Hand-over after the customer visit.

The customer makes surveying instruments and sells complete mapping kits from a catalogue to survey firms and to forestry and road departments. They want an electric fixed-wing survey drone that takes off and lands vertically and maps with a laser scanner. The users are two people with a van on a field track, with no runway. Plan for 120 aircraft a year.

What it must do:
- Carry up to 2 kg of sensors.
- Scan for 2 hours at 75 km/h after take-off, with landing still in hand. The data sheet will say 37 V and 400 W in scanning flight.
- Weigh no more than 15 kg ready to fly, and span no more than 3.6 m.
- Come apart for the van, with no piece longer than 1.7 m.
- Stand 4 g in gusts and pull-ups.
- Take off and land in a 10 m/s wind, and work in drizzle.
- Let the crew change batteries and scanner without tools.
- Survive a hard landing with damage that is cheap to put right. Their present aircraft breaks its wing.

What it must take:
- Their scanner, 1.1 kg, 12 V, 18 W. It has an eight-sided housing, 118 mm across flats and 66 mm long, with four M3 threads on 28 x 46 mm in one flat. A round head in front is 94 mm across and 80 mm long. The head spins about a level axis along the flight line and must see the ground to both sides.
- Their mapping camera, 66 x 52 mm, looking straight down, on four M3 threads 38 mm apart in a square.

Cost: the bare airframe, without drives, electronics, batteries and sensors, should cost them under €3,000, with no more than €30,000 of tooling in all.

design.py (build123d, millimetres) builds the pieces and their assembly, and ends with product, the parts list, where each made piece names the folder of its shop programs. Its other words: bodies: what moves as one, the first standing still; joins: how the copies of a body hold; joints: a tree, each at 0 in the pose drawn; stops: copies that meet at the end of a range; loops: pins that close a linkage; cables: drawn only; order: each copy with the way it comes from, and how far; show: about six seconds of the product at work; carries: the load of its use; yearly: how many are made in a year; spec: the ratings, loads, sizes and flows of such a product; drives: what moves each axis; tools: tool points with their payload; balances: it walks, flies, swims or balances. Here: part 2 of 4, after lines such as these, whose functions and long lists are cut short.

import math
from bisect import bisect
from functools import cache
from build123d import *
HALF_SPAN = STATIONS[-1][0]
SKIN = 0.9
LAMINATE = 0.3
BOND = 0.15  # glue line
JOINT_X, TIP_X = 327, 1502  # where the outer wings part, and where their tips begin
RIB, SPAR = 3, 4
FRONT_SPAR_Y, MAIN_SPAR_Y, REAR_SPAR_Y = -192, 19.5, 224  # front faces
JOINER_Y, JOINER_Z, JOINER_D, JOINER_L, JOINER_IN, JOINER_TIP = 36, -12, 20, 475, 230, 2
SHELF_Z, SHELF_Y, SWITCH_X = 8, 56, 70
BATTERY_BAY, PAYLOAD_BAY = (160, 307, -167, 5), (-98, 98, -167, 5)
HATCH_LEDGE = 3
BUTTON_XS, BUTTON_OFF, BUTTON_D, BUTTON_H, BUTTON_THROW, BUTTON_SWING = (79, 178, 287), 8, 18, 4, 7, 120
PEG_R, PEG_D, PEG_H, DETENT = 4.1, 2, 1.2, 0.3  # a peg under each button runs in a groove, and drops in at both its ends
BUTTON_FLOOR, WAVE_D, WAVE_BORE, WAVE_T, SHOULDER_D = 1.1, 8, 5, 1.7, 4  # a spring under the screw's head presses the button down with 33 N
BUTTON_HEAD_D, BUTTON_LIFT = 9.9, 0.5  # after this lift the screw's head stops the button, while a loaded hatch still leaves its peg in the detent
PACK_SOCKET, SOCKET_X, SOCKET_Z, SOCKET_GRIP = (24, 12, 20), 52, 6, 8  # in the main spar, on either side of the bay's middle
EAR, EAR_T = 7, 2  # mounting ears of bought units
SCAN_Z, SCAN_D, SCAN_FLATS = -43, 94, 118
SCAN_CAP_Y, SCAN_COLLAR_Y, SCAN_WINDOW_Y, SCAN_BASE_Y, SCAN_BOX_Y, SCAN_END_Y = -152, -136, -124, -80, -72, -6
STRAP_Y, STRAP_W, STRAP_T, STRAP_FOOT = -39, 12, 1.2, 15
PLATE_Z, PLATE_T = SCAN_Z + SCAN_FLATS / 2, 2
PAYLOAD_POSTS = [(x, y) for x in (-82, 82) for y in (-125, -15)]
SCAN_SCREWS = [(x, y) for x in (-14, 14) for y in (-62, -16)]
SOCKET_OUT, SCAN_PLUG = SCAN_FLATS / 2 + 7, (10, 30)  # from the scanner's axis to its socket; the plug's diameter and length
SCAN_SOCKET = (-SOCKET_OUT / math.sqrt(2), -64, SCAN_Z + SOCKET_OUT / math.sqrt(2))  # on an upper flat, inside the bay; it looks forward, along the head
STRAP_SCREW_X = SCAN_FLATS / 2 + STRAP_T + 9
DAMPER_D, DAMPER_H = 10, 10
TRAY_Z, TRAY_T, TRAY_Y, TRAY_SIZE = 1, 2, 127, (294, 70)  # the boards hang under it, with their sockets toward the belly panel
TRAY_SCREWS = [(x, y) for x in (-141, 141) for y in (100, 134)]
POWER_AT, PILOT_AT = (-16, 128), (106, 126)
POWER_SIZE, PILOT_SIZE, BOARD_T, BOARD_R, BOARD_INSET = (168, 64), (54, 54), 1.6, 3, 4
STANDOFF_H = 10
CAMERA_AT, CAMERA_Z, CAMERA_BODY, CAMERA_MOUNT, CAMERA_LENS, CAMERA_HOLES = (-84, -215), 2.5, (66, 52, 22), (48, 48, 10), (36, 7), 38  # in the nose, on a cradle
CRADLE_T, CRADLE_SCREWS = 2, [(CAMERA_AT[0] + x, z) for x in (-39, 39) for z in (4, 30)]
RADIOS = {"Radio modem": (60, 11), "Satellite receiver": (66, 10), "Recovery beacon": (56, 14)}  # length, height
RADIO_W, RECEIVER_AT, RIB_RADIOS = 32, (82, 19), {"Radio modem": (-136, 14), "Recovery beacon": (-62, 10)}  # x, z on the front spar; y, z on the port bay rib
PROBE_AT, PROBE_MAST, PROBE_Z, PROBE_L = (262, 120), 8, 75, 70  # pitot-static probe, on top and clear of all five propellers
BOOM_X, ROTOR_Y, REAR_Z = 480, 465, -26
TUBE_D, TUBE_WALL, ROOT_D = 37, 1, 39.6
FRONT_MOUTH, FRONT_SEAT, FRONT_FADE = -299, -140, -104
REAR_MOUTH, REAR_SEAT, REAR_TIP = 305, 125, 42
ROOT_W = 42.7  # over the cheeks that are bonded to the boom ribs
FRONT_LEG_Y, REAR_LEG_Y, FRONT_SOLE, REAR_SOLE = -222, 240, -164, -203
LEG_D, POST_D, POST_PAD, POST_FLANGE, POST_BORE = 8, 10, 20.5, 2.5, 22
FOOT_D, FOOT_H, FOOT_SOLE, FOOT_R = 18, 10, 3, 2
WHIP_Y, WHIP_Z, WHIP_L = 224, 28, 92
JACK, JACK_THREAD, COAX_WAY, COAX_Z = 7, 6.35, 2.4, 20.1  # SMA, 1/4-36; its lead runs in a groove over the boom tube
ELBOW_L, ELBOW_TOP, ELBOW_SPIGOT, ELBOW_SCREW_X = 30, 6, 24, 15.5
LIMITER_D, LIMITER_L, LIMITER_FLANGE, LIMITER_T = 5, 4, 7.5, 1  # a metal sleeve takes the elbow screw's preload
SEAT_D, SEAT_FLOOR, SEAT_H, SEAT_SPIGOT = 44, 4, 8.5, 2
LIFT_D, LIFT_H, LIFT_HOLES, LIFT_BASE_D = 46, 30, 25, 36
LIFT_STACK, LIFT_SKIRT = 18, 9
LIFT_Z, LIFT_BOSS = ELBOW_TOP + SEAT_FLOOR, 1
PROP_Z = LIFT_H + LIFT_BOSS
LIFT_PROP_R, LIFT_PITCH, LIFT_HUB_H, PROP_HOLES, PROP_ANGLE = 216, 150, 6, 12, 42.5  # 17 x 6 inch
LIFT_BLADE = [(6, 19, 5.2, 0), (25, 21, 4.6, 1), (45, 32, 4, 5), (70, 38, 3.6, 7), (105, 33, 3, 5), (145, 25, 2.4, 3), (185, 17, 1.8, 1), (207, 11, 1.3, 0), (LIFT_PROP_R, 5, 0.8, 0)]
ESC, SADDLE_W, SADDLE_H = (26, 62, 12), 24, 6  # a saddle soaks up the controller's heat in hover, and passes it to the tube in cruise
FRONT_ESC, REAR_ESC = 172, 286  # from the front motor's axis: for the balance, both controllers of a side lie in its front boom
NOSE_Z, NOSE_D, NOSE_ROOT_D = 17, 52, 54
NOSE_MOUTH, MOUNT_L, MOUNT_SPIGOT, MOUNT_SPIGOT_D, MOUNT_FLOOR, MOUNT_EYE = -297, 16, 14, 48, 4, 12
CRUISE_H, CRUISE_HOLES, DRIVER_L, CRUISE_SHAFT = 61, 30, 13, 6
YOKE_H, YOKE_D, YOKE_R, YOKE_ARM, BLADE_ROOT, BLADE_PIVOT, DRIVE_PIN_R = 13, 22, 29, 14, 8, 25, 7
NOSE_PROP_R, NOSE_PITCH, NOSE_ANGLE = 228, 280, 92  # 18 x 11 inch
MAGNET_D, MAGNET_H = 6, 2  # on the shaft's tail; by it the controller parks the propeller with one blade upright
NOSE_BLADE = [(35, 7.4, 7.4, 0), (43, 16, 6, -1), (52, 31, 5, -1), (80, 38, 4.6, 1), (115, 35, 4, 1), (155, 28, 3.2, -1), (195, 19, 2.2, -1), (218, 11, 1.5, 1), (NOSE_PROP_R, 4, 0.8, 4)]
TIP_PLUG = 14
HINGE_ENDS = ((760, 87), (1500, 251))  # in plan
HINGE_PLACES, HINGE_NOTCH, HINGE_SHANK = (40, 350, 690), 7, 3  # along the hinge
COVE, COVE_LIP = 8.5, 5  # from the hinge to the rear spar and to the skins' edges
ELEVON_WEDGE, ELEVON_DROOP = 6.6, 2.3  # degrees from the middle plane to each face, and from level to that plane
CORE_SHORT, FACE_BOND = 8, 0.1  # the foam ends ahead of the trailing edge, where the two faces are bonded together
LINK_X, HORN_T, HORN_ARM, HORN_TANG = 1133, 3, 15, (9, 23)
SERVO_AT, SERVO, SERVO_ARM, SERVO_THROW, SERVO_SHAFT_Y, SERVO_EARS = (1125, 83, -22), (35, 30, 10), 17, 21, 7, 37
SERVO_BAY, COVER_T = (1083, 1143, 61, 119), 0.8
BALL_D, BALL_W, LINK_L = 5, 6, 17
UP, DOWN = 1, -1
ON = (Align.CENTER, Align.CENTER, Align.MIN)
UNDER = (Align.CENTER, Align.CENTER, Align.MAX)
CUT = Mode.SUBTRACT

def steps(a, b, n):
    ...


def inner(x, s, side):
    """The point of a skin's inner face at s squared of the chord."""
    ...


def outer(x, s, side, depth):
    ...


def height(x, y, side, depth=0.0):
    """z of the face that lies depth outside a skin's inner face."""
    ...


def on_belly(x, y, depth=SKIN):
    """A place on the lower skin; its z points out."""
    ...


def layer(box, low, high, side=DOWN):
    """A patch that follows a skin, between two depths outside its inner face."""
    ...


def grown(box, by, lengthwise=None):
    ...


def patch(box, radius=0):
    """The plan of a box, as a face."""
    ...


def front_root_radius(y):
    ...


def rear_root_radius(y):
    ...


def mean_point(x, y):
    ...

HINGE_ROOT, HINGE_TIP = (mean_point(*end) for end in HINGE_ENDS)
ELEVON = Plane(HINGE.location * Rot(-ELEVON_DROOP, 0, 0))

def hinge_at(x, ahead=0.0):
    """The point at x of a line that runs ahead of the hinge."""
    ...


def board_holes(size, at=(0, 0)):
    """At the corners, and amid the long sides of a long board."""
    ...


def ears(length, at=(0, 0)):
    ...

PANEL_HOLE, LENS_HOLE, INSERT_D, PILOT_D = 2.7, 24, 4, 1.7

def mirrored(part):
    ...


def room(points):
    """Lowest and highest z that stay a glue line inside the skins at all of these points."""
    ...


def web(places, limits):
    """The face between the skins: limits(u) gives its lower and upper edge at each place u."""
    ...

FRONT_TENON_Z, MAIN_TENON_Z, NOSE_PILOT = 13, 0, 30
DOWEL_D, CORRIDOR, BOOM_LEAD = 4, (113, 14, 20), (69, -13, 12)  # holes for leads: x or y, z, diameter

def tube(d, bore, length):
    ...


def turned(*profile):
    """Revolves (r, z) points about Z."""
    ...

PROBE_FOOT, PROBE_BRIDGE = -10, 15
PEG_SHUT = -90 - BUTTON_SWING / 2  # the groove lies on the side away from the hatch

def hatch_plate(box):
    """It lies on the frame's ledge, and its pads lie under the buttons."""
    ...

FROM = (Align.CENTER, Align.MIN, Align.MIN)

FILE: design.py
def make_battery_socket():
    """Its ears lie on z = 0 and its mouth looks up."""
    with BuildPart() as socket:
        Box(*PACK_SOCKET, align=UNDER)
        Box(PACK_SOCKET[0] + 2 * EAR, PACK_SOCKET[1], EAR_T, align=ON)
        with Locations(ears(PACK_SOCKET[0])):
            Cylinder(1.2, EAR_T, align=ON, mode=CUT)
        with Locations((0, 0, EAR_T)):
            Box(PACK_SOCKET[0] - 3, PACK_SOCKET[1] - 3, SOCKET_GRIP + 0.5, align=UNDER, mode=CUT)
    return socket.part


def make_battery_plug():
    """On the pack's lead."""
    with BuildPart() as plug:
        Box(*PACK_SOCKET, align=ON)
        Box(PACK_SOCKET[0] - 2.94, PACK_SOCKET[1] - 2.94, SOCKET_GRIP, align=UNDER)
        chamfer(plug.edges().group_by(Axis.Z)[0], 0.8)
    return plug.part


BUTTON_DRAFT, BUTTON_TAIL = 3, 6.5


def make_turn_button():
    """Egg-shaped: it turns about its small end, and its large end holds the hatch."""
    with BuildPart() as button:
        with BuildSketch():
            with BuildLine():
                small, large = BUTTON_TAIL, BUTTON_D / 2
                lean = (large - small) / BUTTON_THROW
                side = math.sqrt(1 - lean ** 2)
                a, b = (small * side, -small * lean), (large * side, BUTTON_THROW - large * lean)
                Line(a, b)
                ThreePointArc(b, (0, BUTTON_THROW + large), (-b[0], b[1]))
                Line((-b[0], b[1]), (-a[0], a[1]))
                ThreePointArc((-a[0], a[1]), (0, -small), a)
            make_face()
        extrude(amount=BUTTON_H, taper=BUTTON_DRAFT)
        fillet(button.edges().group_by(Axis.Z)[-1], 1)
        with PolarLocations(PEG_R, 1, PEG_SHUT):
            Cylinder(PEG_D / 2, PEG_H, align=UNDER)
        chamfer(button.edges().group_by(Axis.Z)[0], DETENT + 0.2)
        with Locations((0, 0, BUTTON_H)):
            CounterBoreHole(SHOULDER_D / 2 + 0.1, WAVE_D / 2 + 0.2, BUTTON_H - BUTTON_FLOOR, BUTTON_H)
            Cylinder(BUTTON_HEAD_D / 2 + 0.15, BUTTON_H - BUTTON_FLOOR - WAVE_T + BUTTON_LIFT, align=UNDER, mode=CUT)  # its step meets the screw's head
    return button.part


# ================================================================ payload
HEAD_ROOM = (-SCAN_D / 2 - 2, SCAN_D / 2 + 2, SCAN_CAP_Y - 8, SCAN_BOX_Y)
BOX_ROOM = (-SCAN_FLATS / 2 - 3.5, SCAN_FLATS / 2 + 3.5, SCAN_BOX_Y - 4, SCAN_END_Y + 2)


def make_payload_hatch():
    with BuildSketch() as cutout:
        add([patch(HEAD_ROOM, 2), patch(BOX_ROOM, 2)])
    with BuildSketch() as stiffening:
        add(patch(grown(PAYLOAD_BAY, -HATCH_LEDGE - 1), 2))
        add(patch(grown(PAYLOAD_BAY, -HATCH_LEDGE - 2.6), 1), mode=CUT)
        add([patch(grown(box, 1.5), 3) for box in (HEAD_ROOM, BOX_ROOM)])
        for x, y in PAYLOAD_POSTS:
            with Locations((x, y)):
                Circle(8)
            with Locations((0, y)):
                Rectangle(2 * PAYLOAD_BAY[1] - 10, 2)
    with BuildPart() as hatch:
        add(layer(grown(PAYLOAD_BAY, -2), -7, 0.4))
        extrude(stiffening.sketch, 80, dir=(0, 0, 1), both=True, mode=Mode.INTERSECT)
        add(hatch_plate(PAYLOAD_BAY))
        for x in {x for x, _ in PAYLOAD_POSTS}:
            add(layer((x - 1, x + 1, *grown(PAYLOAD_BAY, -HATCH_LEDGE - 1.5)[2:]), -18, -1))  # beams from button to button
        for x, y in PAYLOAD_POSTS:
            with Locations((x, y, PLATE_Z - DAMPER_H)):
                Cone(6.5, 5, PLATE_Z - DAMPER_H - height(x, y, DOWN, -4), align=UNDER)
                Cylinder(INSERT_D / 2, 9, align=UNDER, mode=CUT)
        extrude(cutout.sketch, 80, dir=(0, 0, 1), both=True, mode=CUT)
    return hatch.part


def make_payload_plate():
    xs, ys = zip(*PAYLOAD_POSTS)
    with BuildPart() as plate:
        with BuildSketch():
            add(patch(grown((min(xs), max(xs), min(ys), max(ys)), 7), 7))
            add([patch(box, 6) for box in ((-66, 66, -120, -78), (26, 56, -66, -20), (-56, -26, -66, -20))], mode=CUT)
            with Locations(PAYLOAD_POSTS + SCAN_SCREWS + [(x, STRAP_Y) for x in (-STRAP_SCREW_X, STRAP_SCREW_X)]):
                Circle(1.7, mode=CUT)
        extrude(amount=PLATE_T)
    return plate.part


STRAP_R, KEEL_W, KEEL_LIP = 1.5, 8, 11
STRAP_IN = SCAN_FLATS / 2 + 0.1  # from the scanner's axis
KEEL_L = STRAP_Y - SCAN_BOX_Y + 0.2


def bent(points, plane):
    """The section of a strip of STRAP_T whose middle runs through these points."""
    middle = FilletPolyline(*points, radius=STRAP_R + STRAP_T / 2, mode=Mode.PRIVATE).wire()
    faces = []
    for edge in middle.order_edges():
        sides = [[edge @ t + (edge % t).cross(Vector(0, 0, k * STRAP_T / 2)) for t in (0, 0.5, 1)] for k in (1, -1)]
        a, b = (Edge.make_three_point_arc(*p) if edge.geom_type == GeomType.CIRCLE else Edge.make_line(p[0], p[2]) for p in sides)
        faces.append(plane * Face(Wire([a, Edge.make_line(sides[0][2], sides[1][2]), b, Edge.make_line(sides[1][0], sides[0][0])])))
    return faces


def make_scanner_strap():
    """About the scanner's axis, which lies along Y."""
    r, top = STRAP_IN + STRAP_T / 2, SCAN_FLATS / 2 - STRAP_T / 2
    flat = r * math.tan(math.radians(22.5))
    half = [(flat, -r), (r, -flat), (r, top), (r + STRAP_FOOT, top)]
    band = bent([(-x, z) for x, z in half[::-1]] + half, Plane.XZ)
    keel = bent([(0, -r), (-KEEL_L - STRAP_T / 2, -r), (-KEEL_L - STRAP_T / 2, -r + KEEL_LIP)], Plane.YZ)
    with BuildPart() as strap:
        extrude(Sketch(band), STRAP_W / 2, dir=(0, 1, 0), both=True)
        extrude(Sketch(keel), KEEL_W / 2, dir=(1, 0, 0), both=True)
        with Locations([(x, 0, top) for x in (-STRAP_SCREW_X, STRAP_SCREW_X)]):
            Cylinder(1.7, 4, mode=CUT)
    return strap.part


# The scanner's pieces stand along Z, which points forward from the back of its housing.
def forward(y):
    return SCAN_END_Y - y


def make_scanner_housing():
    with BuildPart() as housing:
        with BuildSketch():
            fillet(RegularPolygon(SCAN_FLATS / 2, 8, major_radius=False, rotation=22.5).vertices(), 4)
        extrude(amount=forward(SCAN_BOX_Y))
        chamfer(housing.edges().group_by(Axis.Z)[-1], 1.5)
        with Locations([Pos(x, SCAN_FLATS / 2, forward(y)) * Rot(90, 0, 0) for x, y in SCAN_SCREWS]):
            Cylinder(1.5, 8, align=ON, mode=CUT)  # M3
        with Locations(Rot(0, 0, 135) * Pos(SOCKET_OUT, 0, forward(SCAN_SOCKET[1]))):  # keyed socket
            Box(15, SCAN_PLUG[0] + 1, 14, align=UNDER)
            Cylinder(3.5, 8, align=UNDER, mode=CUT)
    return housing.part


def make_scanner_plug():
    r, length = SCAN_PLUG[0] / 2, SCAN_PLUG[1]
    return turned((0, -7.5), (3, -7.5), (3.5, -7), (3.5, 0), (r, 0), (r, length - 10), (3, length), (0, length))


def make_scanner_base():
    """The lidar's base, with the spindle and stator of its motor."""
    r, low, high = SCAN_D / 2, forward(SCAN_BOX_Y), forward(SCAN_BASE_Y)
    return turned((0, low), (r, low), (r, high), (16, high), (16, high + 8), (5, high + 8), (5, forward(SCAN_CAP_Y) - 8), (0, forward(SCAN_CAP_Y) - 8))


def make_scanner_window():
    r, low, high = SCAN_D / 2 - 1, forward(SCAN_BASE_Y), forward(SCAN_WINDOW_Y)
    return turned((r - 2, low), (r, low), (r, high), (r - 2, high))


def make_scanner_collar():
    r, low, high = SCAN_D / 2 - 0.5, forward(SCAN_WINDOW_Y), forward(SCAN_COLLAR_Y)
    return turned((r - 3, low), (r, low), (r, high), (r - 3, high))


def make_scanner_cap():
    with BuildPart() as cap:
        with Locations((0, 0, forward(SCAN_COLLAR_Y))):
            Cylinder(SCAN_D / 2, SCAN_COLLAR_Y - SCAN_CAP_Y, align=ON)
            fillet(cap.edges().group_by(Axis.Z)[-1], 3)
            Cylinder(SCAN_D / 2 - 3.5, SCAN_COLLAR_Y - SCAN_CAP_Y - 4, align=ON, mode=CUT)
    return cap.part


def make_scanner_rotor():
    with BuildPart() as rotor:
        with Locations((0, 0, forward(SCAN_BASE_Y) + 1)):
            Cylinder(SCAN_D / 2 - 6, SCAN_BASE_Y - SCAN_COLLAR_Y, align=ON)
            Cylinder(16.3, 7.5, align=ON, mode=CUT)
            Cylinder(5.05, 80, align=ON, mode=CUT)
        with Locations([Pos(x, -28, forward(SCAN_BASE_Y) + 24) * Rot(90, 0, 45) for x in (-13, 13)]):
            Cylinder(10, 20, align=ON, mode=CUT)  # sending and receiving lens
    return rotor.part


def make_payload_damper():
    """Silicone buffer with an M3 stud below and a tapped hole above."""
    r = DAMPER_D / 2
    return turned((0, -5), (1.5, -5), (1.5, 0), (r, 0), (r, 2), (r - 1, DAMPER_H / 2), (r, DAMPER_H - 2), (r, DAMPER_H), (1.5, DAMPER_H), (1.5, DAMPER_H - 5), (0, DAMPER_H - 5))


CAMERA_SCREWS = [(i * CAMERA_HOLES / 2, j * CAMERA_HOLES / 2) for i in (-1, 1) for j in (-1, 1)]
CRADLE_BACK = FRONT_SPAR_Y + SPAR - CAMERA_AT[1]  # from the lens to the spar's rear face


def make_camera():
    with BuildPart() as camera:
        Box(*CAMERA_MOUNT, align=ON)
        with Locations((0, 0, CAMERA_MOUNT[2])):
            Box(*CAMERA_BODY, align=ON)
        fillet(camera.edges().filter_by(Axis.Z), 3)
        Cylinder(CAMERA_LENS[0] / 2, CAMERA_LENS[1], align=UNDER)  # 20 mm lens
        chamfer(camera.edges().group_by(Axis.Z)[0], 2)
        with Locations((0, 0, -CAMERA_LENS[1])):
            Cone(11, 7, 2, align=ON, mode=CUT)
        with Locations(CAMERA_SCREWS):
            Cylinder(1.5, 6, align=ON, mode=CUT)  # M3
    return camera.part


def make_lens_cap():
    """It shuts the camera's hole against dust and comes off for a mapping flight"""
    r = LENS_HOLE / 2
    return turned((0, 0), (r - 1.5, 0), (r - 1.5, -1.4), (r - 0.2, -1.4), (r + 0.4, -0.9), (r + 0.4, 0), (r + 2, 0), (r + 1.5, 0.8), (0, 0.8))


def make_camera_cradle():
    """A drawer that goes through the front spar from the payload bay; the camera's sockets and card look aft through its window"""
    screws, front = [(x - CAMERA_AT[0], z - CAMERA_Z) for x, z in CRADLE_SCREWS], -CAMERA_HOLES / 2 - 4
    with BuildPart() as cradle:
        with BuildSketch(Plane.XZ.offset(-CRADLE_BACK)):
            add(patch((screws[0][0] - 3.5, screws[-1][0] + 3.5, -CRADLE_T - 4, screws[-1][1] + 4), 3))
            add(patch((-26, 26, CAMERA_MOUNT[2] + 2, screws[-1][1] - 1), 3), mode=CUT)
            with Locations(screws):
                Circle(1.25, mode=CUT)
        extrude(amount=-CRADLE_T)
        with Locations((0, front, -CRADLE_T)):
            Box(CAMERA_MOUNT[0] + 5, CRADLE_BACK - front, CRADLE_T + CAMERA_MOUNT[2] - 0.5, align=FROM)
        Box(CAMERA_MOUNT[0] + 0.6, CAMERA_MOUNT[1] + 0.6, CAMERA_MOUNT[2], align=ON, mode=CUT)
        Cylinder(CAMERA_LENS[0] / 2 + 0.3, 10, mode=CUT)
        with Locations(CAMERA_SCREWS):
            Cylinder(1.7, 10, mode=CUT)
    return cradle.part


# ================================================================ avionics
POWER_SCREWS, PILOT_SCREWS = board_holes(POWER_SIZE, POWER_AT), board_holes(PILOT_SIZE, PILOT_AT)


def make_avionics_tray():
    with BuildPart() as tray:
        with BuildSketch():
            with Locations((0, TRAY_Y)):
                RectangleRounded(*TRAY_SIZE, 8)
            with Locations(TRAY_SCREWS + POWER_SCREWS + PILOT_SCREWS):
                Circle(1.7, mode=CUT)
            with Locations(POWER_AT), GridLocations(POWER_SIZE[0] / 2 - BOARD_INSET, 0, 2, 1):
                RectangleRounded(POWER_SIZE[0] / 2 - 16, POWER_SIZE[1] - 22, 8, mode=CUT)
            with Locations(PILOT_AT):
                Circle(18, mode=CUT)
            with Locations(((POWER_SCREWS[0][0] - TRAY_SIZE[0] / 2) / 2 + 2, TRAY_Y)):
                RectangleRounded(26, POWER_SIZE[1] - 22, 8, mode=CUT)
        extrude(amount=TRAY_T)
    return tray.part


def board(size):
    with BuildPart() as part:
        with BuildSketch():
            RectangleRounded(*size, BOARD_R)
            with Locations(board_holes(size)):
                Circle(1.6, mode=CUT)
        extrude(amount=BOARD_T)
    return part.part


def make_power_board():
    return board(POWER_SIZE)


def make_autopilot_board():
    return board(PILOT_SIZE)


def make_board_standoff():
    with BuildPart() as standoff:
        with BuildSketch():
            RegularPolygon(2.75, 6, major_radius=False)
            Circle(1.5, mode=CUT)
        extrude(amount=STANDOFF_H)
    return standoff.part


def make_autopilot_damper():
    return turned((1.5, 0), (3.75, 0), (3.75, 3), (3, STANDOFF_H / 2), (3.75, STANDOFF_H - 3), (3.75, STANDOFF_H), (1.5, STANDOFF_H))


RADIO_DATA, RADIO_JACKS = 14, (-20, -6)  # sockets, along the lid


def radio(name, antennas):
    length, high = RADIOS[name]
    with BuildPart() as case:
        Box(length, RADIO_W, high, align=ON)
        fillet(case.edges().filter_by(Axis.Z), 2)
        Box(length + 2 * EAR, EAR + 2, EAR_T, align=ON)
        with Locations(ears(length)):
            Cylinder(1.2, EAR_T, align=ON, mode=CUT)
        for x in RADIO_JACKS[:antennas]:
            with Locations((x, 0, high)):
                Cylinder(2.5, 4, align=ON)  # antenna socket
        with Locations((RADIO_DATA, 0, high)):
            Box(12, 4, 5)  # keyed data socket
    return case.part


def make_radio_modem():
    return radio("Radio modem", 2)


def make_satellite_receiver():
    return radio("Satellite receiver", 1)


def make_recovery_beacon():
    return radio("Recovery beacon", 0)


def make_air_data_probe():
    """Its mast stands on z = 0 and holds the sensors; the tube looks forward, with its static holes on the sides."""
    top = PROBE_Z - PROBE_FOOT - 2
    with BuildPart() as probe:
        Cylinder(PROBE_MAST / 2, top + PROBE_MAST / 2, align=ON)
        fillet(probe.edges().group_by(Axis.Z)[-1], 2)
        with Locations(Pos(0, 0, top) * Rot(90, 0, 0)):
            Cylinder(2, PROBE_L, align=ON)
            with Locations((0, 0, PROBE_L)):
                Cylinder(0.8, 20, align=UNDER, mode=CUT)
        with Locations(Pos(0, 30 - PROBE_L, top) * Rot(0, 90, 0)):
            Cylinder(0.4, 5, mode=CUT)
    return probe.part


MAIN_PLUG, MAIN_SOCKET_Z, SWITCH_Z = (32, 14, 20), 5, 28
COLLAR_Z, COLLAR_T, COLLAR_W, COLLAR_SQUEEZE = MAIN_SOCKET_Z + MAIN_PLUG[2], 3, 2.5, 0.5  # 2.5 wide as fitted; seat and plug each squeeze it by 0.5


def make_top_shelf():
    """Bonded behind the main spar, it carries the satellite antenna. Its two towers, for main plug and arming switch, are bonded to the skin against rain."""
    front, ends = MAIN_SPAR_Y + SPAR + 0.1, (-SWITCH_X - 12, SWITCH_X + MAIN_PLUG[0] / 2 + 4)
    with BuildPart() as shelf:
        extrude(Pos(0, 0, SHELF_Z - 3) * patch((*ends, front, SHELF_Y + 20)), 3)
        extrude(Pos(0, 0, SHELF_Z) * patch((*ends, front, front + 2)), 16)
        with Locations((SWITCH_X, SHELF_Y, COLLAR_Z - 2)):
            Box(MAIN_PLUG[0] + 10, MAIN_PLUG[1] + 10, 14, align=ON)
        with Locations((-SWITCH_X, SHELF_Y, SWITCH_Z - 2)):
            Box(22, 22, 14, align=ON)
        with Locations((SWITCH_X, SHELF_Y, MAIN_SOCKET_Z - 1.5)):
            Box(MAIN_PLUG[0] + 4, MAIN_PLUG[1] + 4, MAIN_PLUG[2], align=ON)
            Box(MAIN_PLUG[0] - 3, MAIN_PLUG[1] - 2, 6, mode=CUT)
        with Locations((SWITCH_X, SHELF_Y, MAIN_SOCKET_Z)):
            Box(MAIN_PLUG[0] + 0.3, MAIN_PLUG[1] + 0.3, 40, align=ON, mode=CUT)
        with Locations((SWITCH_X, SHELF_Y, COLLAR_Z)):
            Box(MAIN_PLUG[0] + 2 * COLLAR_W, MAIN_PLUG[1] + 2 * COLLAR_W, 20, align=ON, mode=CUT)
        with Locations((-SWITCH_X, SHELF_Y, SWITCH_Z)):
            Box(19, 16, SWITCH_Z - SHELF_Z, align=UNDER)
            Cylinder(3.6, 6, mode=CUT)
            Cylinder(7.5, 20, align=ON, mode=CUT)
            with Locations((0, 0, -2)):
                Box(14, 18, SWITCH_Z, align=UNDER, mode=CUT)
        add(layer((ends[0] - 5, ends[1] + 5, SHELF_Y - 14, SHELF_Y + 14), -BOND, 20, UP), mode=CUT)
    return shelf.part


def make_plug_collar():
    """Closed-cell foam that grips the main plug all round."""
    with BuildPart() as collar:
        with BuildSketch():
            Rectangle(MAIN_PLUG[0] + 2 * (COLLAR_W + COLLAR_SQUEEZE), MAIN_PLUG[1] + 2 * (COLLAR_W + COLLAR_SQUEEZE))
            Rectangle(MAIN_PLUG[0] - 2 * COLLAR_SQUEEZE, MAIN_PLUG[1] - 2 * COLLAR_SQUEEZE, mode=CUT)
        extrude(amount=COLLAR_T)
    return collar.part


def make_satellite_antenna():
    return turned((0, 0), (25, 0), (25, 7), (21, 13), (0, 14))


def make_main_socket():
    with BuildPart() as socket:
        Box(*MAIN_PLUG, align=ON)
        with Locations((0, 0, MAIN_PLUG[2])):
            Box(MAIN_PLUG[0] - 2.9, MAIN_PLUG[1] - 2.9, 10, align=UNDER, mode=CUT)
    return socket.part


def make_main_plug():
    with BuildPart() as plug:
        Box(*MAIN_PLUG[:2], 18, align=ON)
        fillet(plug.edges().group_by(Axis.Z)[-1], 2)
        Box(MAIN_PLUG[0] - 2.9, MAIN_PLUG[1] - 2.9, 9.5, align=UNDER)
    return plug.part


def make_arming_switch():
    """Its panel face lies on z = 0."""
    return turned((0, -14), (4.75, -14), (4.75, -2), (3.5, -2), (3.5, 3), (2, 3), (2, 8), (0, 8))


def make_switch_nut():
    with BuildPart() as nut:
        with BuildSketch():
            RegularPolygon(5, 6, major_radius=False)
            Circle(3.5, mode=CUT)
        extrude(amount=1.8)
    return nut.part


def speed_controller(size):
    with BuildPart() as case:
        Box(*size, align=ON)
        with Locations((0, 0, size[2])), GridLocations(size[0] / 6, 0, 5, 1):
            Box(size[0] / 12, size[1], 2.5, align=UNDER, mode=CUT)  # cooling fins
    return case.part


CRUISE_ESC, CRUISE_ESC_Y = (32, 74, 17), -238  # in the nose root, in the air that comes through the motor


def make_lift_controller():
    return speed_controller(ESC)


def make_cruise_controller():
    return speed_controller(CRUISE_ESC)


def make_magnetometer():
    with BuildPart() as case:
        Box(18, 14, 6, align=ON)
        chamfer(case.edges().group_by(Axis.Z)[-1], 1)
    return case.part


# ================================================================ booms, legs and lift drives
def along_y(y):
    """A place on a boom's axis whose z points aft."""
    return Pos(0, y) * Rot(-90, 0, 0)


def boom_root(radius, mouth, seat, end, leg_y):
    """The sleeve that takes a boom tube, about the Y axis, with flats for the leg post."""
    out = math.copysign(1, mouth)
    with BuildPart() as root:
        with BuildSketch():
            with BuildLine():
                nose = [(radius(y), y) for y in steps(seat - 5 * (out > 0), end, 6)]
                Spline(nose)
                Polyline(nose[-1], (0, end), (0, mouth), (ROOT_D / 2, mouth), nose[0])
            make_face()
        revolve(axis=Axis.Y)
        with Locations((0, leg_y)):
            Cylinder(7.5, 2 * POST_PAD)
    return root.part


def boom_bore(mouth, seat, leg_y):
    out = math.copysign(1, mouth)
    r = TUBE_D / 2 + 0.15
    with BuildPart() as bore:
        with BuildSketch():
            Polygon((0, seat), (r, seat), (r, mouth - out * 0.5), (r + 0.4, mouth), (0, mouth), align=None)
        revolve(axis=Axis.Y)
        with Locations((0, leg_y)):
            Cylinder(POST_D / 2 + 0.1, 60)
    return bore.part


def make_front_boom_root():
    with BuildPart() as root:
        add(boom_root(front_root_radius, FRONT_MOUTH, FRONT_SEAT, FRONT_FADE, FRONT_LEG_Y))
        with BuildSketch(Plane.YZ):
            Polygon((-168, -5), (FRONT_FADE - 1, -12), (FRONT_FADE - 1, 14), (-168, 14), align=None)  # cheeks
        extrude(amount=ROOT_W / 2, both=True)
        add(boom_bore(FRONT_MOUTH, FRONT_SEAT, FRONT_LEG_Y), mode=CUT)
        with Locations(along_y(FRONT_SEAT)):
            Cone(16.5, 13, FRONT_FADE - FRONT_SEAT, align=ON, mode=CUT)  # cable way
    return root.part


def make_rear_boom_root():
    def limits(y):
        low, high = room([(BOOM_X + k * ROOT_W / 2, y) for k in (-1, 1)])
        return low - REAR_Z + 0.5, high - REAR_Z - 0.5

    with BuildPart() as root:
        add(boom_root(rear_root_radius, REAR_MOUTH, REAR_SEAT, REAR_TIP, REAR_LEG_Y))
        extrude(Plane.YZ * web(steps(JOINER_Y - 16, REAR_SEAT + 25, 4), limits), ROOT_W / 2, both=True)  # cheeks
        with Locations((0, WHIP_Y)):
            Cylinder(7, WHIP_Z, align=ON)
        with BuildSketch(Plane.YZ):
            Polygon((REAR_SEAT - 8, 17), (WHIP_Y, 17), (WHIP_Y, COAX_Z + COAX_WAY), (REAR_SEAT - 3, COAX_Z + COAX_WAY), align=None)
        extrude(amount=COAX_WAY, both=True)
        add(boom_bore(REAR_MOUTH, REAR_SEAT, REAR_LEG_Y), mode=CUT)
        with BuildSketch(Plane.YZ):
            Polygon((REAR_SEAT - 16, 9), (WHIP_Y, 9), (WHIP_Y, COAX_Z + COAX_WAY / 2), (REAR_SEAT - 2, COAX_Z + COAX_WAY / 2), align=None)
        extrude(amount=COAX_WAY / 2, both=True, mode=CUT)
        with Locations((0, WHIP_Y)):
            Box(JACK + 0.2, JACK + 0.2, WHIP_Z - 2, align=ON, mode=CUT)
            Cylinder(JACK_THREAD / 2 + 0.2, WHIP_Z, align=ON, mode=CUT)
        with Locations(along_y(BOOM_LEAD[0])):
            Cone(7, 16, REAR_SEAT - BOOM_LEAD[0], align=ON, mode=CUT)  # cable way
        extrude(Pos(0, 0, 4) * patch((3 - ROOT_W / 2, ROOT_W / 2 - 3, JOINER_Y - 13, REAR_SEAT - 19), 3), 40, mode=CUT)
        with Locations((0, JOINER_Y - 16, JOINER_Z + JOINER_D / 2 - REAR_Z)):
            Box(16, 10, 20, align=ON, mode=CUT)  # the motor's leads come in over the joiner
        with BuildSketch(Plane.YZ):
            for y, z, d in ((JOINER_Y, JOINER_Z, JOINER_D + 0.1), BOOM_LEAD):
                with Locations((y, z - REAR_Z)):
                    Circle(d / 2)
        extrude(amount=ROOT_W, both=True, mode=CUT)
    return root.part


TUBE_END = ROTOR_Y - ELBOW_L
ELBOW_PIN, ELBOW_PIN_HOLE = 12, 2.5  # the screw that clocks the elbow, from the tube's outer end
SADDLE_SCREW, SUNK_HEAD = TUBE_D / 2 - 0.3, 6.72  # from the tube's axis to the head; ISO 10642 M3
FRONT_TUBE = (TUBE_END + FRONT_SEAT, TUBE_END + FRONT_LEG_Y, [FRONT_ESC - ELBOW_L, REAR_ESC - ELBOW_L])  # length, places of post and saddles
REAR_TUBE = (TUBE_END - REAR_SEAT, TUBE_END - REAR_LEG_Y)


def boom_tube(length, post, saddles=()):
    """Along Z from its outer end; -Y is up."""
    with BuildPart() as part:
        add(tube(TUBE_D, TUBE_D - 2 * TUBE_WALL, length))
        with Locations(Pos(0, 0, post) * Rot(90, 0, 0)):
            Cylinder(POST_D / 2 + 0.05, TUBE_D + 2, mode=CUT)
        with Locations(Pos(0, 0, ELBOW_PIN) * Rot(90, 0, 0)):
            Cylinder(ELBOW_PIN_HOLE / 2, TUBE_D, align=ON, mode=CUT)
        for saddle in saddles:
            with Locations(Pos(0, SADDLE_SCREW, saddle) * Rot(-90, 0, 0)):
                CounterSinkHole(1.7, SUNK_HEAD / 2, 3, 90)  # hidden in the boom root
                Cylinder(SUNK_HEAD / 2, 1, align=ON, mode=CUT)
    return part.part


def make_front_boom():
    return boom_tube(*FRONT_TUBE)


def make_rear_boom():
    return boom_tube(*REAR_TUBE)


SADDLE_R = TUBE_D / 2 - TUBE_WALL - 0.1
ESC_Z = SADDLE_H + TUBE_WALL - TUBE_D / 2


def make_controller_saddle():
    """Its flat lies on z = 0; one screw draws its back against the tube's wall."""
    with BuildPart() as saddle:
        with BuildSketch(Plane.XZ):
            with Locations((0, SADDLE_H - SADDLE_R)):
                Circle(SADDLE_R)
            Rectangle(SADDLE_W, 2 * SADDLE_H, align=(Align.CENTER, Align.MIN), mode=Mode.INTERSECT)
        extrude(amount=ESC[1] / 2, both=True)
        with Locations((0, 0, SADDLE_H)):
            CounterSinkHole(1.5, 2.9, SADDLE_H, 90)  # M3
    return saddle.part


ELBOW_SCREW_Z, BOWL_DEPTH = ELBOW_TOP - SEAT_SPIGOT - LIMITER_L, 19


def make_compression_limiter():
    return turned((1.6, -LIMITER_T), (LIMITER_FLANGE / 2, -LIMITER_T), (LIMITER_FLANGE / 2, 0), (LIMITER_D / 2, 0), (LIMITER_D / 2, LIMITER_L), (1.6, LIMITER_L))

def make_boom_elbow():
    """The motor's axis is Z; the boom runs along +Y."""
    r, spigot = TUBE_D / 2, TUBE_D / 2 - TUBE_WALL - 0.1

    def bowl(wall):
        with BuildPart(mode=Mode.PRIVATE) as body:
            with BuildSketch(Plane.XZ):
                with Locations((0, ELBOW_TOP)):
                    Ellipse(SEAT_D / 2 - wall, BOWL_DEPTH - wall)
                    Rectangle(SEAT_D, SEAT_D, align=(Align.MIN, Align.MAX), mode=Mode.INTERSECT)
            revolve(axis=Axis.Z)
        return body.part

    with BuildPart() as elbow:
        for y, z, radius in ((-5, 3, 13), (5, 1.5, 16.5), (17, 0.2, r - 0.2), (ELBOW_L, 0, r)):
            with BuildSketch(Plane(along_y(y))):
                with Locations((0, -z)):
                    Circle(radius)
        loft()
        with Locations((0, 0, ELBOW_TOP)):
            Cylinder(SEAT_D / 2 + 0.2, 30, align=ON, mode=CUT)
        add(bowl(0))
        with Locations(along_y(ELBOW_L) * Pos(0, 0, ELBOW_SPIGOT)):
            Cylinder(spigot, ELBOW_SPIGOT, align=UNDER)
            chamfer(elbow.edges().group_by(Axis.Y)[-1], 0.6)
        add(bowl(2.5), mode=CUT)
        with Locations(along_y(SEAT_D / 2 + 3)):
            Cylinder(spigot - 2.5, ELBOW_L + ELBOW_SPIGOT, align=ON, mode=CUT)
        with Locations(along_y(5) * Pos(0, 3)):
            Cylinder(7.5, ELBOW_L, align=ON, mode=CUT)  # cable way
        with Locations(Pos(0, ELBOW_L + ELBOW_PIN, spigot - 1) * Rot(180, 0, 0)):
            Cylinder(3, 6, align=ON)
            Cylinder(PILOT_D / 2, 14, mode=CUT)
        with GridLocations(2 * ELBOW_SCREW_X, 0, 2, 1):
            with Locations((0, 0, ELBOW_TOP - SEAT_SPIGOT)):
                Cylinder(LIMITER_FLANGE / 2 + 1.4, LIMITER_L + 2, align=UNDER)
                Cylinder(LIMITER_D / 2 + 0.05, 30, align=UNDER, mode=CUT)
            with Locations((0, 0, ELBOW_SCREW_Z)):
                Cylinder(LIMITER_FLANGE / 2 + 0.15, 20, align=UNDER, mode=CUT)  # screw well and drain
    return elbow.part


SEAT_PROFILE = [(5.5, -SEAT_SPIGOT), (SEAT_D / 2 - 3.1, -SEAT_SPIGOT), (SEAT_D / 2 - 2.7, 0.4 - SEAT_SPIGOT), (SEAT_D / 2 - 2.7, 0), (SEAT_D / 2, 0), (SEAT_D / 2, SEAT_H - 0.4),
                (SEAT_D / 2 - 0.4, SEAT_H), (SEAT_D / 2 - 1.5, SEAT_H), (SEAT_D / 2 - 1.5, SEAT_FLOOR), (5.5, SEAT_FLOOR)]
LEAD_HOLE, NOSE_LEAD_D, LEAD_SLEEVE_L = (0, 14, 9), 10, 7  # for a motor's three leads; a sleeve keeps them off the metal's edges


def make_motor_seat():
    with BuildPart() as seat:
        add(turned(*SEAT_PROFILE))
        with PolarLocations(LIFT_HOLES / 2, 4, 45):
            Cylinder(1.7, 2 * SEAT_FLOOR, mode=CUT)
        with GridLocations(2 * ELBOW_SCREW_X, 0, 2, 1):
            Cylinder(1.5, 2 * SEAT_FLOOR, mode=CUT)  # M3
        with Locations(LEAD_HOLE[:2]):
            Cylinder(LEAD_HOLE[2] / 2, 2 * SEAT_FLOOR, mode=CUT)
    return seat.part


def make_lift_lead_sleeve():
    return tube(LEAD_HOLE[2] - 0.1, LEAD_HOLE[2] - 1, LEAD_SLEEVE_L)


def make_cruise_lead_sleeve():
    return tube(NOSE_LEAD_D - 0.1, NOSE_LEAD_D - 1, LEAD_SLEEVE_L)


def motor_base(d, holes, thread, high, bearing, foot):
    """The foot and the tube that carries stator and bearings."""
    with BuildPart() as base:
        Cylinder(d / 2, foot, align=ON)
        Cylinder(bearing[1] / 2 + 1.5, high - 4, align=ON)
        Cylinder(bearing[1] / 2 - 1, high, align=ON, mode=CUT)
        with Locations((0, 0, 0), (0, 0, high - 4 - bearing[2])):
            Cylinder(bearing[1] / 2, bearing[2], align=ON, mode=CUT)
        with PolarLocations(holes / 2, 4, 45):
            Cylinder(thread / 2, foot, align=ON, mode=CUT)
        with Locations((0, LEAD_HOLE[1] - LEAD_HOLE[2] / 2)):
            Box(LEAD_HOLE[2], d, foot, align=FROM, mode=CUT)  # the leads leave here
    return base.part


def motor_winding(d, low, high, bearing):
    with BuildPart() as stator:
        with BuildSketch(Plane.XY.offset(low)):
            Circle(d / 2)
            Circle(bearing[1] / 2 + 1.5, mode=CUT)
            with PolarLocations(d / 2, 12):
                Rectangle(d / 2.5, 1.5, mode=CUT)
        extrude(amount=high - low)
    return stator.part


def motor_bell(d, low, high, spokes, bearing, top):
    """Magnet ring, spoked top and shaft."""
    with BuildPart() as bell:
        add(turned((0, 0), (bearing[0] / 2, 0), (bearing[0] / 2, high - top), (d / 2 - 2.4, high - top), (d / 2 - 2.4, low), (d / 2, low), (d / 2, high - 1.5), (d / 2 - 1.5, high), (0, high)))
        with BuildSketch(Plane.XY.offset(high - top)):
            Circle(d / 2 - 3)
            Circle(9, mode=CUT)
            with PolarLocations(d / 4, spokes):
                Rectangle(d / 2, 4, mode=CUT)
        extrude(amount=top, mode=CUT)
    return bell.part


LIFT_BEARING, CRUISE_BEARING = (5, 13, 4), (6, 15, 5)  # 695 and 696
LIFT_FOOT, CRUISE_FOOT = 4, 5


def make_lift_motor_base():
    return motor_base(LIFT_BASE_D, LIFT_HOLES, 3, LIFT_H, LIFT_BEARING, LIFT_FOOT)


def make_lift_motor_winding():
    with BuildPart() as stator:
        add(motor_winding(LIFT_D - 5.4, LIFT_SKIRT + 0.5, LIFT_SKIRT + 0.5 + LIFT_STACK, LIFT_BEARING))
        add(motor_winding(LIFT_D - 7, LIFT_FOOT + 1, LIFT_SKIRT + 0.5, LIFT_BEARING))  # the coils' ends
    return stator.part


def make_lift_motor_bearing():
    return tube(LIFT_BEARING[1], LIFT_BEARING[0] + 0.06, LIFT_BEARING[2])


def make_lift_motor_bell():
    with BuildPart() as bell:
        add(motor_bell(LIFT_D, LIFT_SKIRT, LIFT_H, 6, LIFT_BEARING, 1.8))
        with Locations((0, 0, PROP_Z)):
            Cylinder(9, LIFT_BOSS, align=UNDER)
            Cylinder(7.8, 4.8, align=UNDER)
            Cylinder(2, 5, align=ON)
            with GridLocations(PROP_HOLES, 0, 2, 1):
                Cylinder(1.5, 5, align=UNDER, mode=CUT)  # M3
    return bell.part


def blade(rows, pitch, hand, steepest):
    """Along X. Rows: radius, chord, thickness, shift toward the trailing edge. hand 1 turns anticlockwise seen from +Z, to which it pulls."""
    wires = []
    for k, (r, chord, thick, shift) in enumerate(rows):
        twist = min(math.atan(pitch / (2 * math.pi * r)), math.radians(steepest)) * min(k / 2, 1)
        sides = []
        for side in (1, -1):
            points = []
            for t in steps(0, 1, 8):
                u = (1 - math.cos(math.pi * t)) / 2
                full = max(1 - k / 2, 0)
                y, z = chord * (0.5 - u) - shift, side * thick * math.sin(math.pi * t) / 2 * (full + (1 - full) * (1.25 - 0.75 * u)) + (1 - full) * 0.14 * chord * u * (1 - u)
                points.append(Vector(r, hand * (y * math.cos(twist) - z * math.sin(twist)), y * math.sin(twist) + z * math.cos(twist)))
            sides.append(Edge.make_spline(points[::side], parameters=steps(0, 1, 8)))
        wires.append(Wire(sides))
    return Solid.make_loft(wires)


def lift_propeller(hand):
    with BuildPart() as propeller:
        Cylinder(12, LIFT_HUB_H, align=ON)
        with Locations((0, 0, LIFT_HUB_H / 2)), PolarLocations(0, 2):
            add(blade(LIFT_BLADE, LIFT_PITCH, hand, 20))
        with Locations((0, 0, LIFT_HUB_H)):
            Cylinder(11, 4, align=ON, mode=CUT)
        Cylinder(2.05, 20, mode=CUT)
        with GridLocations(PROP_HOLES, 0, 2, 1):
            Cylinder(1.6, 20, mode=CUT)
    return propeller.part


def make_lift_propeller_ccw():
    return lift_propeller(1)


def make_lift_propeller_cw():
    return lift_propeller(-1)


CAP_D, CAP_T = 20, 1.5


def make_propeller_cap():
    with BuildPart() as cap:
        with BuildSketch():
            Circle(CAP_D / 2)
            with GridLocations(PROP_HOLES, 0, 2, 1):
                Circle(1.7, mode=CUT)
        extrude(amount=CAP_T)
    return cap.part


POST_LOW, POST_TOP, POST_THREAD = -POST_PAD - POST_FLANGE, POST_PAD - 0.6, 12
POST_PROFILE = [(LEG_D / 2 + 0.45, POST_LOW), (6.5, POST_LOW), (7, POST_LOW + 0.5), (7, -POST_PAD), (POST_D / 2, -POST_PAD), (POST_D / 2, POST_TOP - 0.5), (POST_D / 2 - 0.5, POST_TOP),
                (3, POST_TOP), (3, POST_TOP - POST_THREAD), (2.5, POST_TOP - POST_THREAD), (2.5, POST_LOW + POST_BORE), (LEG_D / 2 + 0.05, POST_LOW + POST_BORE), (LEG_D / 2 + 0.05, POST_LOW + 0.4)]


def make_leg_post():
    """Pins the boom in its root, and takes the leg below and a screw above (M6)."""
    return turned(*POST_PROFILE)


FRONT_LEG_L, REAR_LEG_L = (z + POST_LOW + POST_BORE - sole - FOOT_SOLE for z, sole in ((0, FRONT_SOLE), (REAR_Z, REAR_SOLE)))


def rod(d, length):
    with BuildPart() as part:
        Cylinder(d / 2, length, align=ON)
    return part.part


def make_front_leg():
    return rod(LEG_D, FRONT_LEG_L)


def make_rear_leg():
    return rod(LEG_D, REAR_LEG_L)


FOOT_PARTING = 3


def make_foot():
    with BuildPart() as foot:
        with BuildSketch(Plane.XZ):
            outline = Polygon((0, 0), (FOOT_D / 2, 0), (FOOT_D / 2, FOOT_PARTING + 1), (6, FOOT_PARTING + 3), (5.5, FOOT_H), (LEG_D / 2 + 0.03, FOOT_H),
                              (LEG_D / 2 + 0.03, FOOT_SOLE), (0, FOOT_SOLE), align=None)
            fillet(outline.vertices().group_by(Axis.Y)[0].sort_by(Axis.X)[-1], FOOT_R)
        revolve(axis=Axis.Z)
    return foot.part


def make_whip_antenna():
    return turned((0, 6.5), (JACK_THREAD / 2, 6.5), (JACK_THREAD / 2, 0), (6.5, 0), (6.5, 6), (4, 11), (4, WHIP_L - 2), (2.5, WHIP_L), (0, WHIP_L))


def make_antenna_jack():
    """Angled; its square body keeps it from turning."""
    with BuildPart() as jack:
        Box(JACK, JACK, JACK, align=UNDER)
        Cylinder(JACK_THREAD / 2, 8, align=ON)
        chamfer(jack.edges().group_by(Axis.Z)[-1], 0.4)
    return jack.part


# ================================================================ nose drive: Z points forward
NOSE_ROOT_L, MOUNT_SCREW_Z = FRONT_SPAR_Y - 0.1 - NOSE_MOUTH, 7


def mount_screws(radius):
    """Three places round the nose root, seen from its mouth; their z points out."""
    return [Rot(0, 0, 90 + 120 * k) * Pos(radius, 0, -MOUNT_SCREW_Z) * Rot(0, 90, 0) for k in range(3)]


def make_nose_root():
    r, bore = NOSE_ROOT_D / 2, MOUNT_SPIGOT_D / 2 + 0.1
    with BuildPart() as root:
        add(turned((bore + 0.5, 0), (r - 0.6, 0), (r, -0.6), (r, -NOSE_ROOT_L), (NOSE_PILOT / 2, -NOSE_ROOT_L), (NOSE_PILOT / 2, -NOSE_ROOT_L - SPAR),
                   (NOSE_PILOT / 2 - 2, -NOSE_ROOT_L - SPAR), (NOSE_PILOT / 2 - 2, 3 - NOSE_ROOT_L), (r - 2, 3 - NOSE_ROOT_L), (r - 2, -24), (bore, -20), (bore, -0.5)))
        for hand in (1, -1):
            with BuildSketch(Plane.XZ):
                Polygon(*[(hand * x, z - NOSE_ROOT_L) for x, z in ((r - 1.9, 0), (50, 0), (50, 3), (r - 1.9, 30))][::hand], align=None)  # gussets
            extrude(amount=4, both=True)
        with Locations((0, -CRUISE_ESC[2] / 2 - 0.9, NOSE_MOUTH - CRUISE_ESC_Y)):
            Box(47.4, 1.6, CRUISE_ESC[1])  # shelf for the controller
        with Locations(mount_screws(r - 0.25)):
            CounterSinkHole(1.7, SUNK_HEAD / 2, 5, 90)
            Cylinder(SUNK_HEAD / 2, 1, align=ON, mode=CUT)
    return root.part


MOUNT_BORE = 40
MOUNT_PROFILE = [(MOUNT_EYE / 2, MOUNT_L), (NOSE_D / 2 - 0.5, MOUNT_L), (NOSE_D / 2, MOUNT_L - 0.5), (NOSE_D / 2, 0), (MOUNT_SPIGOT_D / 2, 0), (MOUNT_SPIGOT_D / 2, 0.6 - MOUNT_SPIGOT),
                 (MOUNT_SPIGOT_D / 2 - 0.6, -MOUNT_SPIGOT), (MOUNT_BORE / 2, -MOUNT_SPIGOT), (MOUNT_BORE / 2, MOUNT_L - MOUNT_FLOOR), (MOUNT_EYE / 2, MOUNT_L - MOUNT_FLOOR)]


def make_nose_mount():
    with BuildPart() as mount:
        add(turned(*MOUNT_PROFILE))
        with Locations((0, 0, MOUNT_L)):
            with PolarLocations(CRUISE_HOLES / 2, 4, 45):
                Cylinder(2.25, MOUNT_FLOOR, align=UNDER, mode=CUT)
            with PolarLocations(LEAD_HOLE[1], 4):
                Cylinder(NOSE_LEAD_D / 2, MOUNT_FLOOR, align=UNDER, mode=CUT)  # leads and cooling air
        with Locations(mount_screws(NOSE_D / 2)):
            Cylinder(1.5, 8, align=UNDER, mode=CUT)  # M3
    return mount.part


def make_cruise_motor_base():
    with BuildPart() as base:
        add(motor_base(NOSE_D, CRUISE_HOLES, 4, CRUISE_H, CRUISE_BEARING, CRUISE_FOOT))
        add(tube(NOSE_D, NOSE_D - 5, CRUISE_FOOT))
        with PolarLocations(LEAD_HOLE[1], 4):
            Cylinder(4, 2 * CRUISE_FOOT, mode=CUT)  # cooling air
    return base.part


def make_cruise_motor_winding():
    return motor_winding(NOSE_D - 5.4, 7, CRUISE_H - 3.6, CRUISE_BEARING)


def make_cruise_motor_bearing():
    return tube(CRUISE_BEARING[1], CRUISE_BEARING[0] + 0.06, CRUISE_BEARING[2])


def make_cruise_motor_bell():
    with BuildPart() as bell:
        add(motor_bell(NOSE_D, 5.8, CRUISE_H, 3, CRUISE_BEARING, 3))
        with Locations((0, 0, CRUISE_H)):
            Cylinder(6, DRIVER_L, align=ON)
            Cylinder(CRUISE_SHAFT / 2, DRIVER_L + YOKE_H + 10, align=ON)
        with Locations((0, 0, CRUISE_H + DRIVER_L)):
            Cylinder(YOKE_D / 2 - 1, 5, align=UNDER)  # propeller driver
            with Locations((DRIVE_PIN_R, 0)):
                Cylinder(1.5, 4, align=UNDER, mode=CUT)
    return bell.part


def make_sensor_magnet():
    return rod(MAGNET_D, MAGNET_H)


def make_rotor_sensor():
    """Its spigot sits in the nose mount's eye, round the magnet; the flange lies on z = 0."""
    r = MOUNT_EYE / 2 - 0.05
    return turned((0, -4), (8.5, -4), (8.5, 0), (r, 0), (r, 2.6), (r - 0.4, 3), (MAGNET_D / 2 + 1, 3), (MAGNET_D / 2 + 1, 1), (0, 1))


FORK_ROOT, FORK_STOP, PIVOT_Z, BLADE_HEEL = 12.5, 19.5, 9, 17.5  # a blade's heel meets the fork's floor when it is flung out
FORK_FLOOR = PIVOT_Z - BLADE_ROOT / 2 - 0.02


def blade_bolts(offset):
    """Where the three blade bolts cross the yoke; z runs along each bolt."""
    return [Rot(0, 0, 120 * k) * Pos(BLADE_PIVOT, offset, PIVOT_Z) * Rot(-90, 0, 0) for k in range(3)]


def make_propeller_yoke():
    with BuildPart() as yoke:
        with BuildSketch() as plan:
            Circle(YOKE_D / 2)
            with PolarLocations(YOKE_R / 2, 3):
                Rectangle(YOKE_R, YOKE_ARM)
            fillet([v for v in plan.vertices() if math.hypot(v.X, v.Y) < FORK_ROOT], 3.5)
            Circle(CRUISE_SHAFT / 2 + 0.05, mode=CUT)
        extrude(amount=YOKE_H)
        for z, start in ((0, FORK_STOP), (FORK_FLOOR, FORK_ROOT)):
            with BuildSketch(Plane.XY.offset(z)):
                with PolarLocations(YOKE_R, 3):
                    RectangleRounded(2 * (YOKE_R - start), BLADE_ROOT + 0.1, 2.3)
            extrude(amount=YOKE_H, mode=CUT)
        with Locations((DRIVE_PIN_R, 0)):
            Cylinder(1.55, YOKE_H, align=ON, mode=CUT)
        with Locations(blade_bolts(0)):
            Cylinder(1.55, YOKE_ARM, mode=CUT)
    return yoke.part


def make_nose_blade():
    with BuildPart() as part:
        with BuildSketch(Plane.XZ):
            SlotCenterPoint(((BLADE_PIVOT + NOSE_BLADE[0][0] - 1) / 2, 0), (BLADE_PIVOT, 0), BLADE_ROOT)
            with Locations((BLADE_PIVOT, 0)):
                Rectangle(BLADE_PIVOT - BLADE_HEEL, BLADE_ROOT / 2, align=Align.MAX)
            with Locations((BLADE_PIVOT, 0)):
                Circle(1.52, mode=CUT)
        extrude(amount=BLADE_ROOT / 2, both=True)
        add(blade(NOSE_BLADE, NOSE_PITCH, 1, 35))
    return part.part


# ================================================================ wing tips, elevons and servos
def tip_section(x, depth, start=0.0, end=1.0, slim=1.0):
    """A closed section depth outside the skins' inner faces, over part of the chord."""
    sides = []
    for side in (UP, DOWN):
        points = [outer(x, s, side, depth) for s in steps(start, end, 12)]
        middles = [(inner(x, s, UP) + inner(x, s, DOWN)) / 2 for s in steps(start, end, 12)]
        sides.append([Vector(x, p.Y, m.Z + (p.Z - m.Z) * slim) for p, m in zip(points, middles)])
    (a, b), along = sides, steps(0, 1, 12)
    return Wire([Edge.make_spline(a, parameters=along), Edge.make_line(a[-1], b[-1]), Edge.make_spline(b[::-1], parameters=along), Edge.make_line(b[0], a[0])])


LAMP_AT, LAMP_D, LAMP_L = mean_point(HALF_SPAN, 238), 5, 12


@cache
def make_port_wing_tip():
    with BuildPart() as tip:
        add(Solid.make_loft([tip_section(x, SKIN, 0.01) for x in steps(TIP_X + 0.2, HALF_SPAN - 5, 4)]))
        add(Solid.make_loft([tip_section(HALF_SPAN - 5, SKIN, 0.01), tip_section(HALF_SPAN, SKIN, 0.1, 0.96, 0.75)]))
        add(Solid.make_loft([tip_section(x, -BOND - 0.03, 0.14, 0.8) for x in steps(TIP_X - TIP_PLUG, TIP_X + 3, 2)]))  # plug
        add(Solid.make_loft([tip_section(x, -1.2, 0.25, 0.76) for x in steps(TIP_X - TIP_PLUG - 1, HALF_SPAN - 14, 4)]), mode=CUT)
        add(Solid.make_loft([tip_section(x, -0.1, 0.15, 0.92) for x in steps(TIP_X + 4, HALF_SPAN - 15, 4)]), mode=CUT)
        with Locations(Pos(LAMP_AT) * Rot(0, -90, 0)):
            Cylinder(LAMP_D / 2 + 0.05, LAMP_L, align=ON, mode=CUT)
            Cylinder(1.5, 22, align=ON, mode=CUT)
    return tip.part


def make_starboard_wing_tip():
    return mirrored(make_port_wing_tip())


def make_navigation_light():
    return turned((0, -LAMP_L), (LAMP_D / 2, -LAMP_L), (LAMP_D / 2, -0.5), (1.6, 0.6), (0, 1))


# An elevon's hinge is X and Y points aft. It is symmetric about its middle plane, so the same core and faces, turned over, serve both wings.
def elevon_chord(u):
    """From the hinge to the trailing edge."""
    a, b = (ELEVON.to_local_coords(inner(x, 1, UP)) for x, _ in HINGE_ENDS)
    return a.Y + (b.Y - a.Y) * (u - a.X) / (b.X - a.X)


def elevon_radius(u):
    return elevon_chord(u) * math.sin(math.radians(ELEVON_WEDGE))


def elevon_flank(u, side):
    """Where a flank of the core leaves its round nose, and where it ends."""
    wedge = math.radians(ELEVON_WEDGE)
    return Vector(u, 0, 0) + Vector(0, math.sin(wedge), side * math.cos(wedge)) * elevon_radius(u), Vector(u, elevon_chord(u) - CORE_SHORT, side * CORE_SHORT * math.tan(wedge))


ELEVON_US = (-5, 775)
HORN_AT = hinge_at(LINK_X - BALL_W / 2 - HORN_T / 2)
STREAM = ELEVON.to_local_coords(HINGE_ROOT + Vector(0, 1, 0)).normalized()  # the line of flight
SWEEP = math.degrees(math.atan2(STREAM.X, STREAM.Y))
HORN_U = ELEVON.to_local_coords(HORN_AT).X
ELEVON_ENDS = (0.5, (HINGE_TIP - HINGE_ROOT).length)
HINGE_NOTCH_END, HINGE_BORE = 4, 18  # behind the hinge


def elevon_corner(u, short=0):
    """Where the end that crosses the hinge at u meets a line that runs this far ahead of the trailing edge."""
    lean, taper = STREAM.X / STREAM.Y, elevon_chord(1) - elevon_chord(0)
    y = (elevon_chord(u) - short) / (1 - lean * taper)
    return Vector(u + lean * y, y)


def horn_slot(spare=0):
    with BuildSketch(mode=Mode.PRIVATE) as slot:
        with Locations(Pos(HORN_U, 0) * Rot(0, 0, -SWEEP) * Pos(0, sum(HORN_TANG) / 2)):
            SlotCenterToCenter(HORN_TANG[1] - HORN_TANG[0] + spare, HORN_T + 0.4, rotation=90)
    return slot.sketch


def make_elevon_core():
    with BuildPart() as core:
        for u in ELEVON_US:
            a, b, d, c = ((p.Y, p.Z) for side in (UP, DOWN) for p in elevon_flank(u, side))
            with BuildSketch(Plane.YZ.offset(u)):
                with BuildLine():
                    Polyline(a, b, c, d)
                    ThreePointArc(d, (-elevon_radius(u), 0), a)
                make_face()
        loft(ruled=True)
        for u, keep in zip(ELEVON_ENDS, (Keep.TOP, Keep.BOTTOM)):
            split(bisect_by=Plane((u, 0, 0), z_dir=(STREAM.Y, -STREAM.X, 0)), keep=keep)
        with BuildSketch():
            with Locations([(u, HINGE_NOTCH_END - 10) for u in HINGE_PLACES]):
                RectangleRounded(HINGE_NOTCH, 20, 1.6)
            add(horn_slot())
        extrude(amount=10, both=True, mode=CUT)
        with Locations([Pos(u, 0) * Rot(-90, 0, 0) for u in HINGE_PLACES]):
            Cylinder(HINGE_SHANK / 2 + 0.05, HINGE_BORE, align=ON, mode=CUT)
    return core.part


def face_plane(side):
    """The middle of an elevon's upper or lower face; X lies along its front edge."""
    (root, back), (tip, _) = (elevon_flank(u, side) for u in (0, ELEVON_ENDS[1]))
    up = (tip - root).cross(back - root).normalized()
    return Plane(root + up * side * (FACE_BOND + LAMINATE / 2), tip - root, up)


def make_elevon_face():
    plane, lean = face_plane(UP), STREAM.X / STREAM.Y
    fronts = [elevon_flank(u + lean * elevon_flank(u, UP)[0].Y, UP)[0] for u in ELEVON_ENDS]
    corners = [plane.to_local_coords(p) for p in (*fronts, *map(elevon_corner, ELEVON_ENDS[::-1]))]
    with BuildPart() as face:
        with BuildSketch():
            Polygon(*((p.X, p.Y) for p in corners), align=None)
            with Locations((0, -fronts[0].Y)):
                add(horn_slot(1), mode=CUT)
        extrude(amount=LAMINATE / 2, both=True)
    return face.part


def make_hinge_eye():
    """The half of a pinned hinge that is bonded into the rear spar."""
    with BuildPart() as half:
        with Locations(Rot(0, 90, 0)):
            Cylinder(2.4, 2)
            Cylinder(0.75, 5.4)
        with Locations((0, -2.5)):
            Box(2, 3, 2.2)
        with Locations(Pos(0, -3.5) * Rot(90, 0, 0)):
            Cylinder(HINGE_SHANK / 2, COVE + SPAR - 1.5, align=ON)
    return half.part


def make_hinge_fork():
    with BuildPart() as half:
        with BuildSketch(Plane.YZ):
            Circle(2.2)
            Rectangle(HINGE_NOTCH_END - 0.3, 3, align=(Align.MIN, Align.CENTER))
            Circle(0.8, mode=CUT)
        extrude(amount=2.7, both=True)
        with Locations(Rot(0, 90, 0)):
            Cylinder(2.7, 2.2, mode=CUT)
        with Locations(Pos(0, 3.5) * Rot(-90, 0, 0)):
            Cylinder(HINGE_SHANK / 2, HINGE_BORE - 5, align=ON)
    return half.part


HORN_EYE = (3, -HORN_ARM)  # aft of the hinge and under it
HORN_SHOULDER, HORN_TOP = -7.2, (4.8, 2.7)  # the tang ends flush with the upper face


def make_elevon_horn():
    """Its tang is bonded into the core, and bears on the slots of both faces."""
    with BuildPart() as horn:
        with BuildSketch() as plan:
            Polygon((HORN_TANG[0], HORN_TOP[0]), (HORN_TANG[0], HORN_SHOULDER), (HORN_EYE[0] - 4, HORN_SHOULDER - 2), (HORN_EYE[0] - 4, HORN_EYE[1] - 4), (HORN_EYE[0] + 5, HORN_EYE[1] - 4),
                    (HORN_TANG[1], HORN_SHOULDER), (HORN_TANG[1], HORN_TOP[1]), align=None)
            fillet(plan.vertices().group_by(Axis.Y)[0], 3)
            with Locations(HORN_EYE):
                Circle(1, mode=CUT)  # M2
        extrude(amount=HORN_T / 2, both=True)
    return horn.part


SERVO_SEAT = on_belly((SERVO_BAY[0] + SERVO_BAY[1]) / 2, (SERVO_BAY[2] + SERVO_BAY[3]) / 2, 0)
SERVO_SCREWS = [(SERVO_AT[0] - SERVO[0] / 2, SERVO_AT[1] + SERVO_SHAFT_Y + k * SERVO_EARS / 2) for k in (-1, 1)]
ARM_T = 2.5
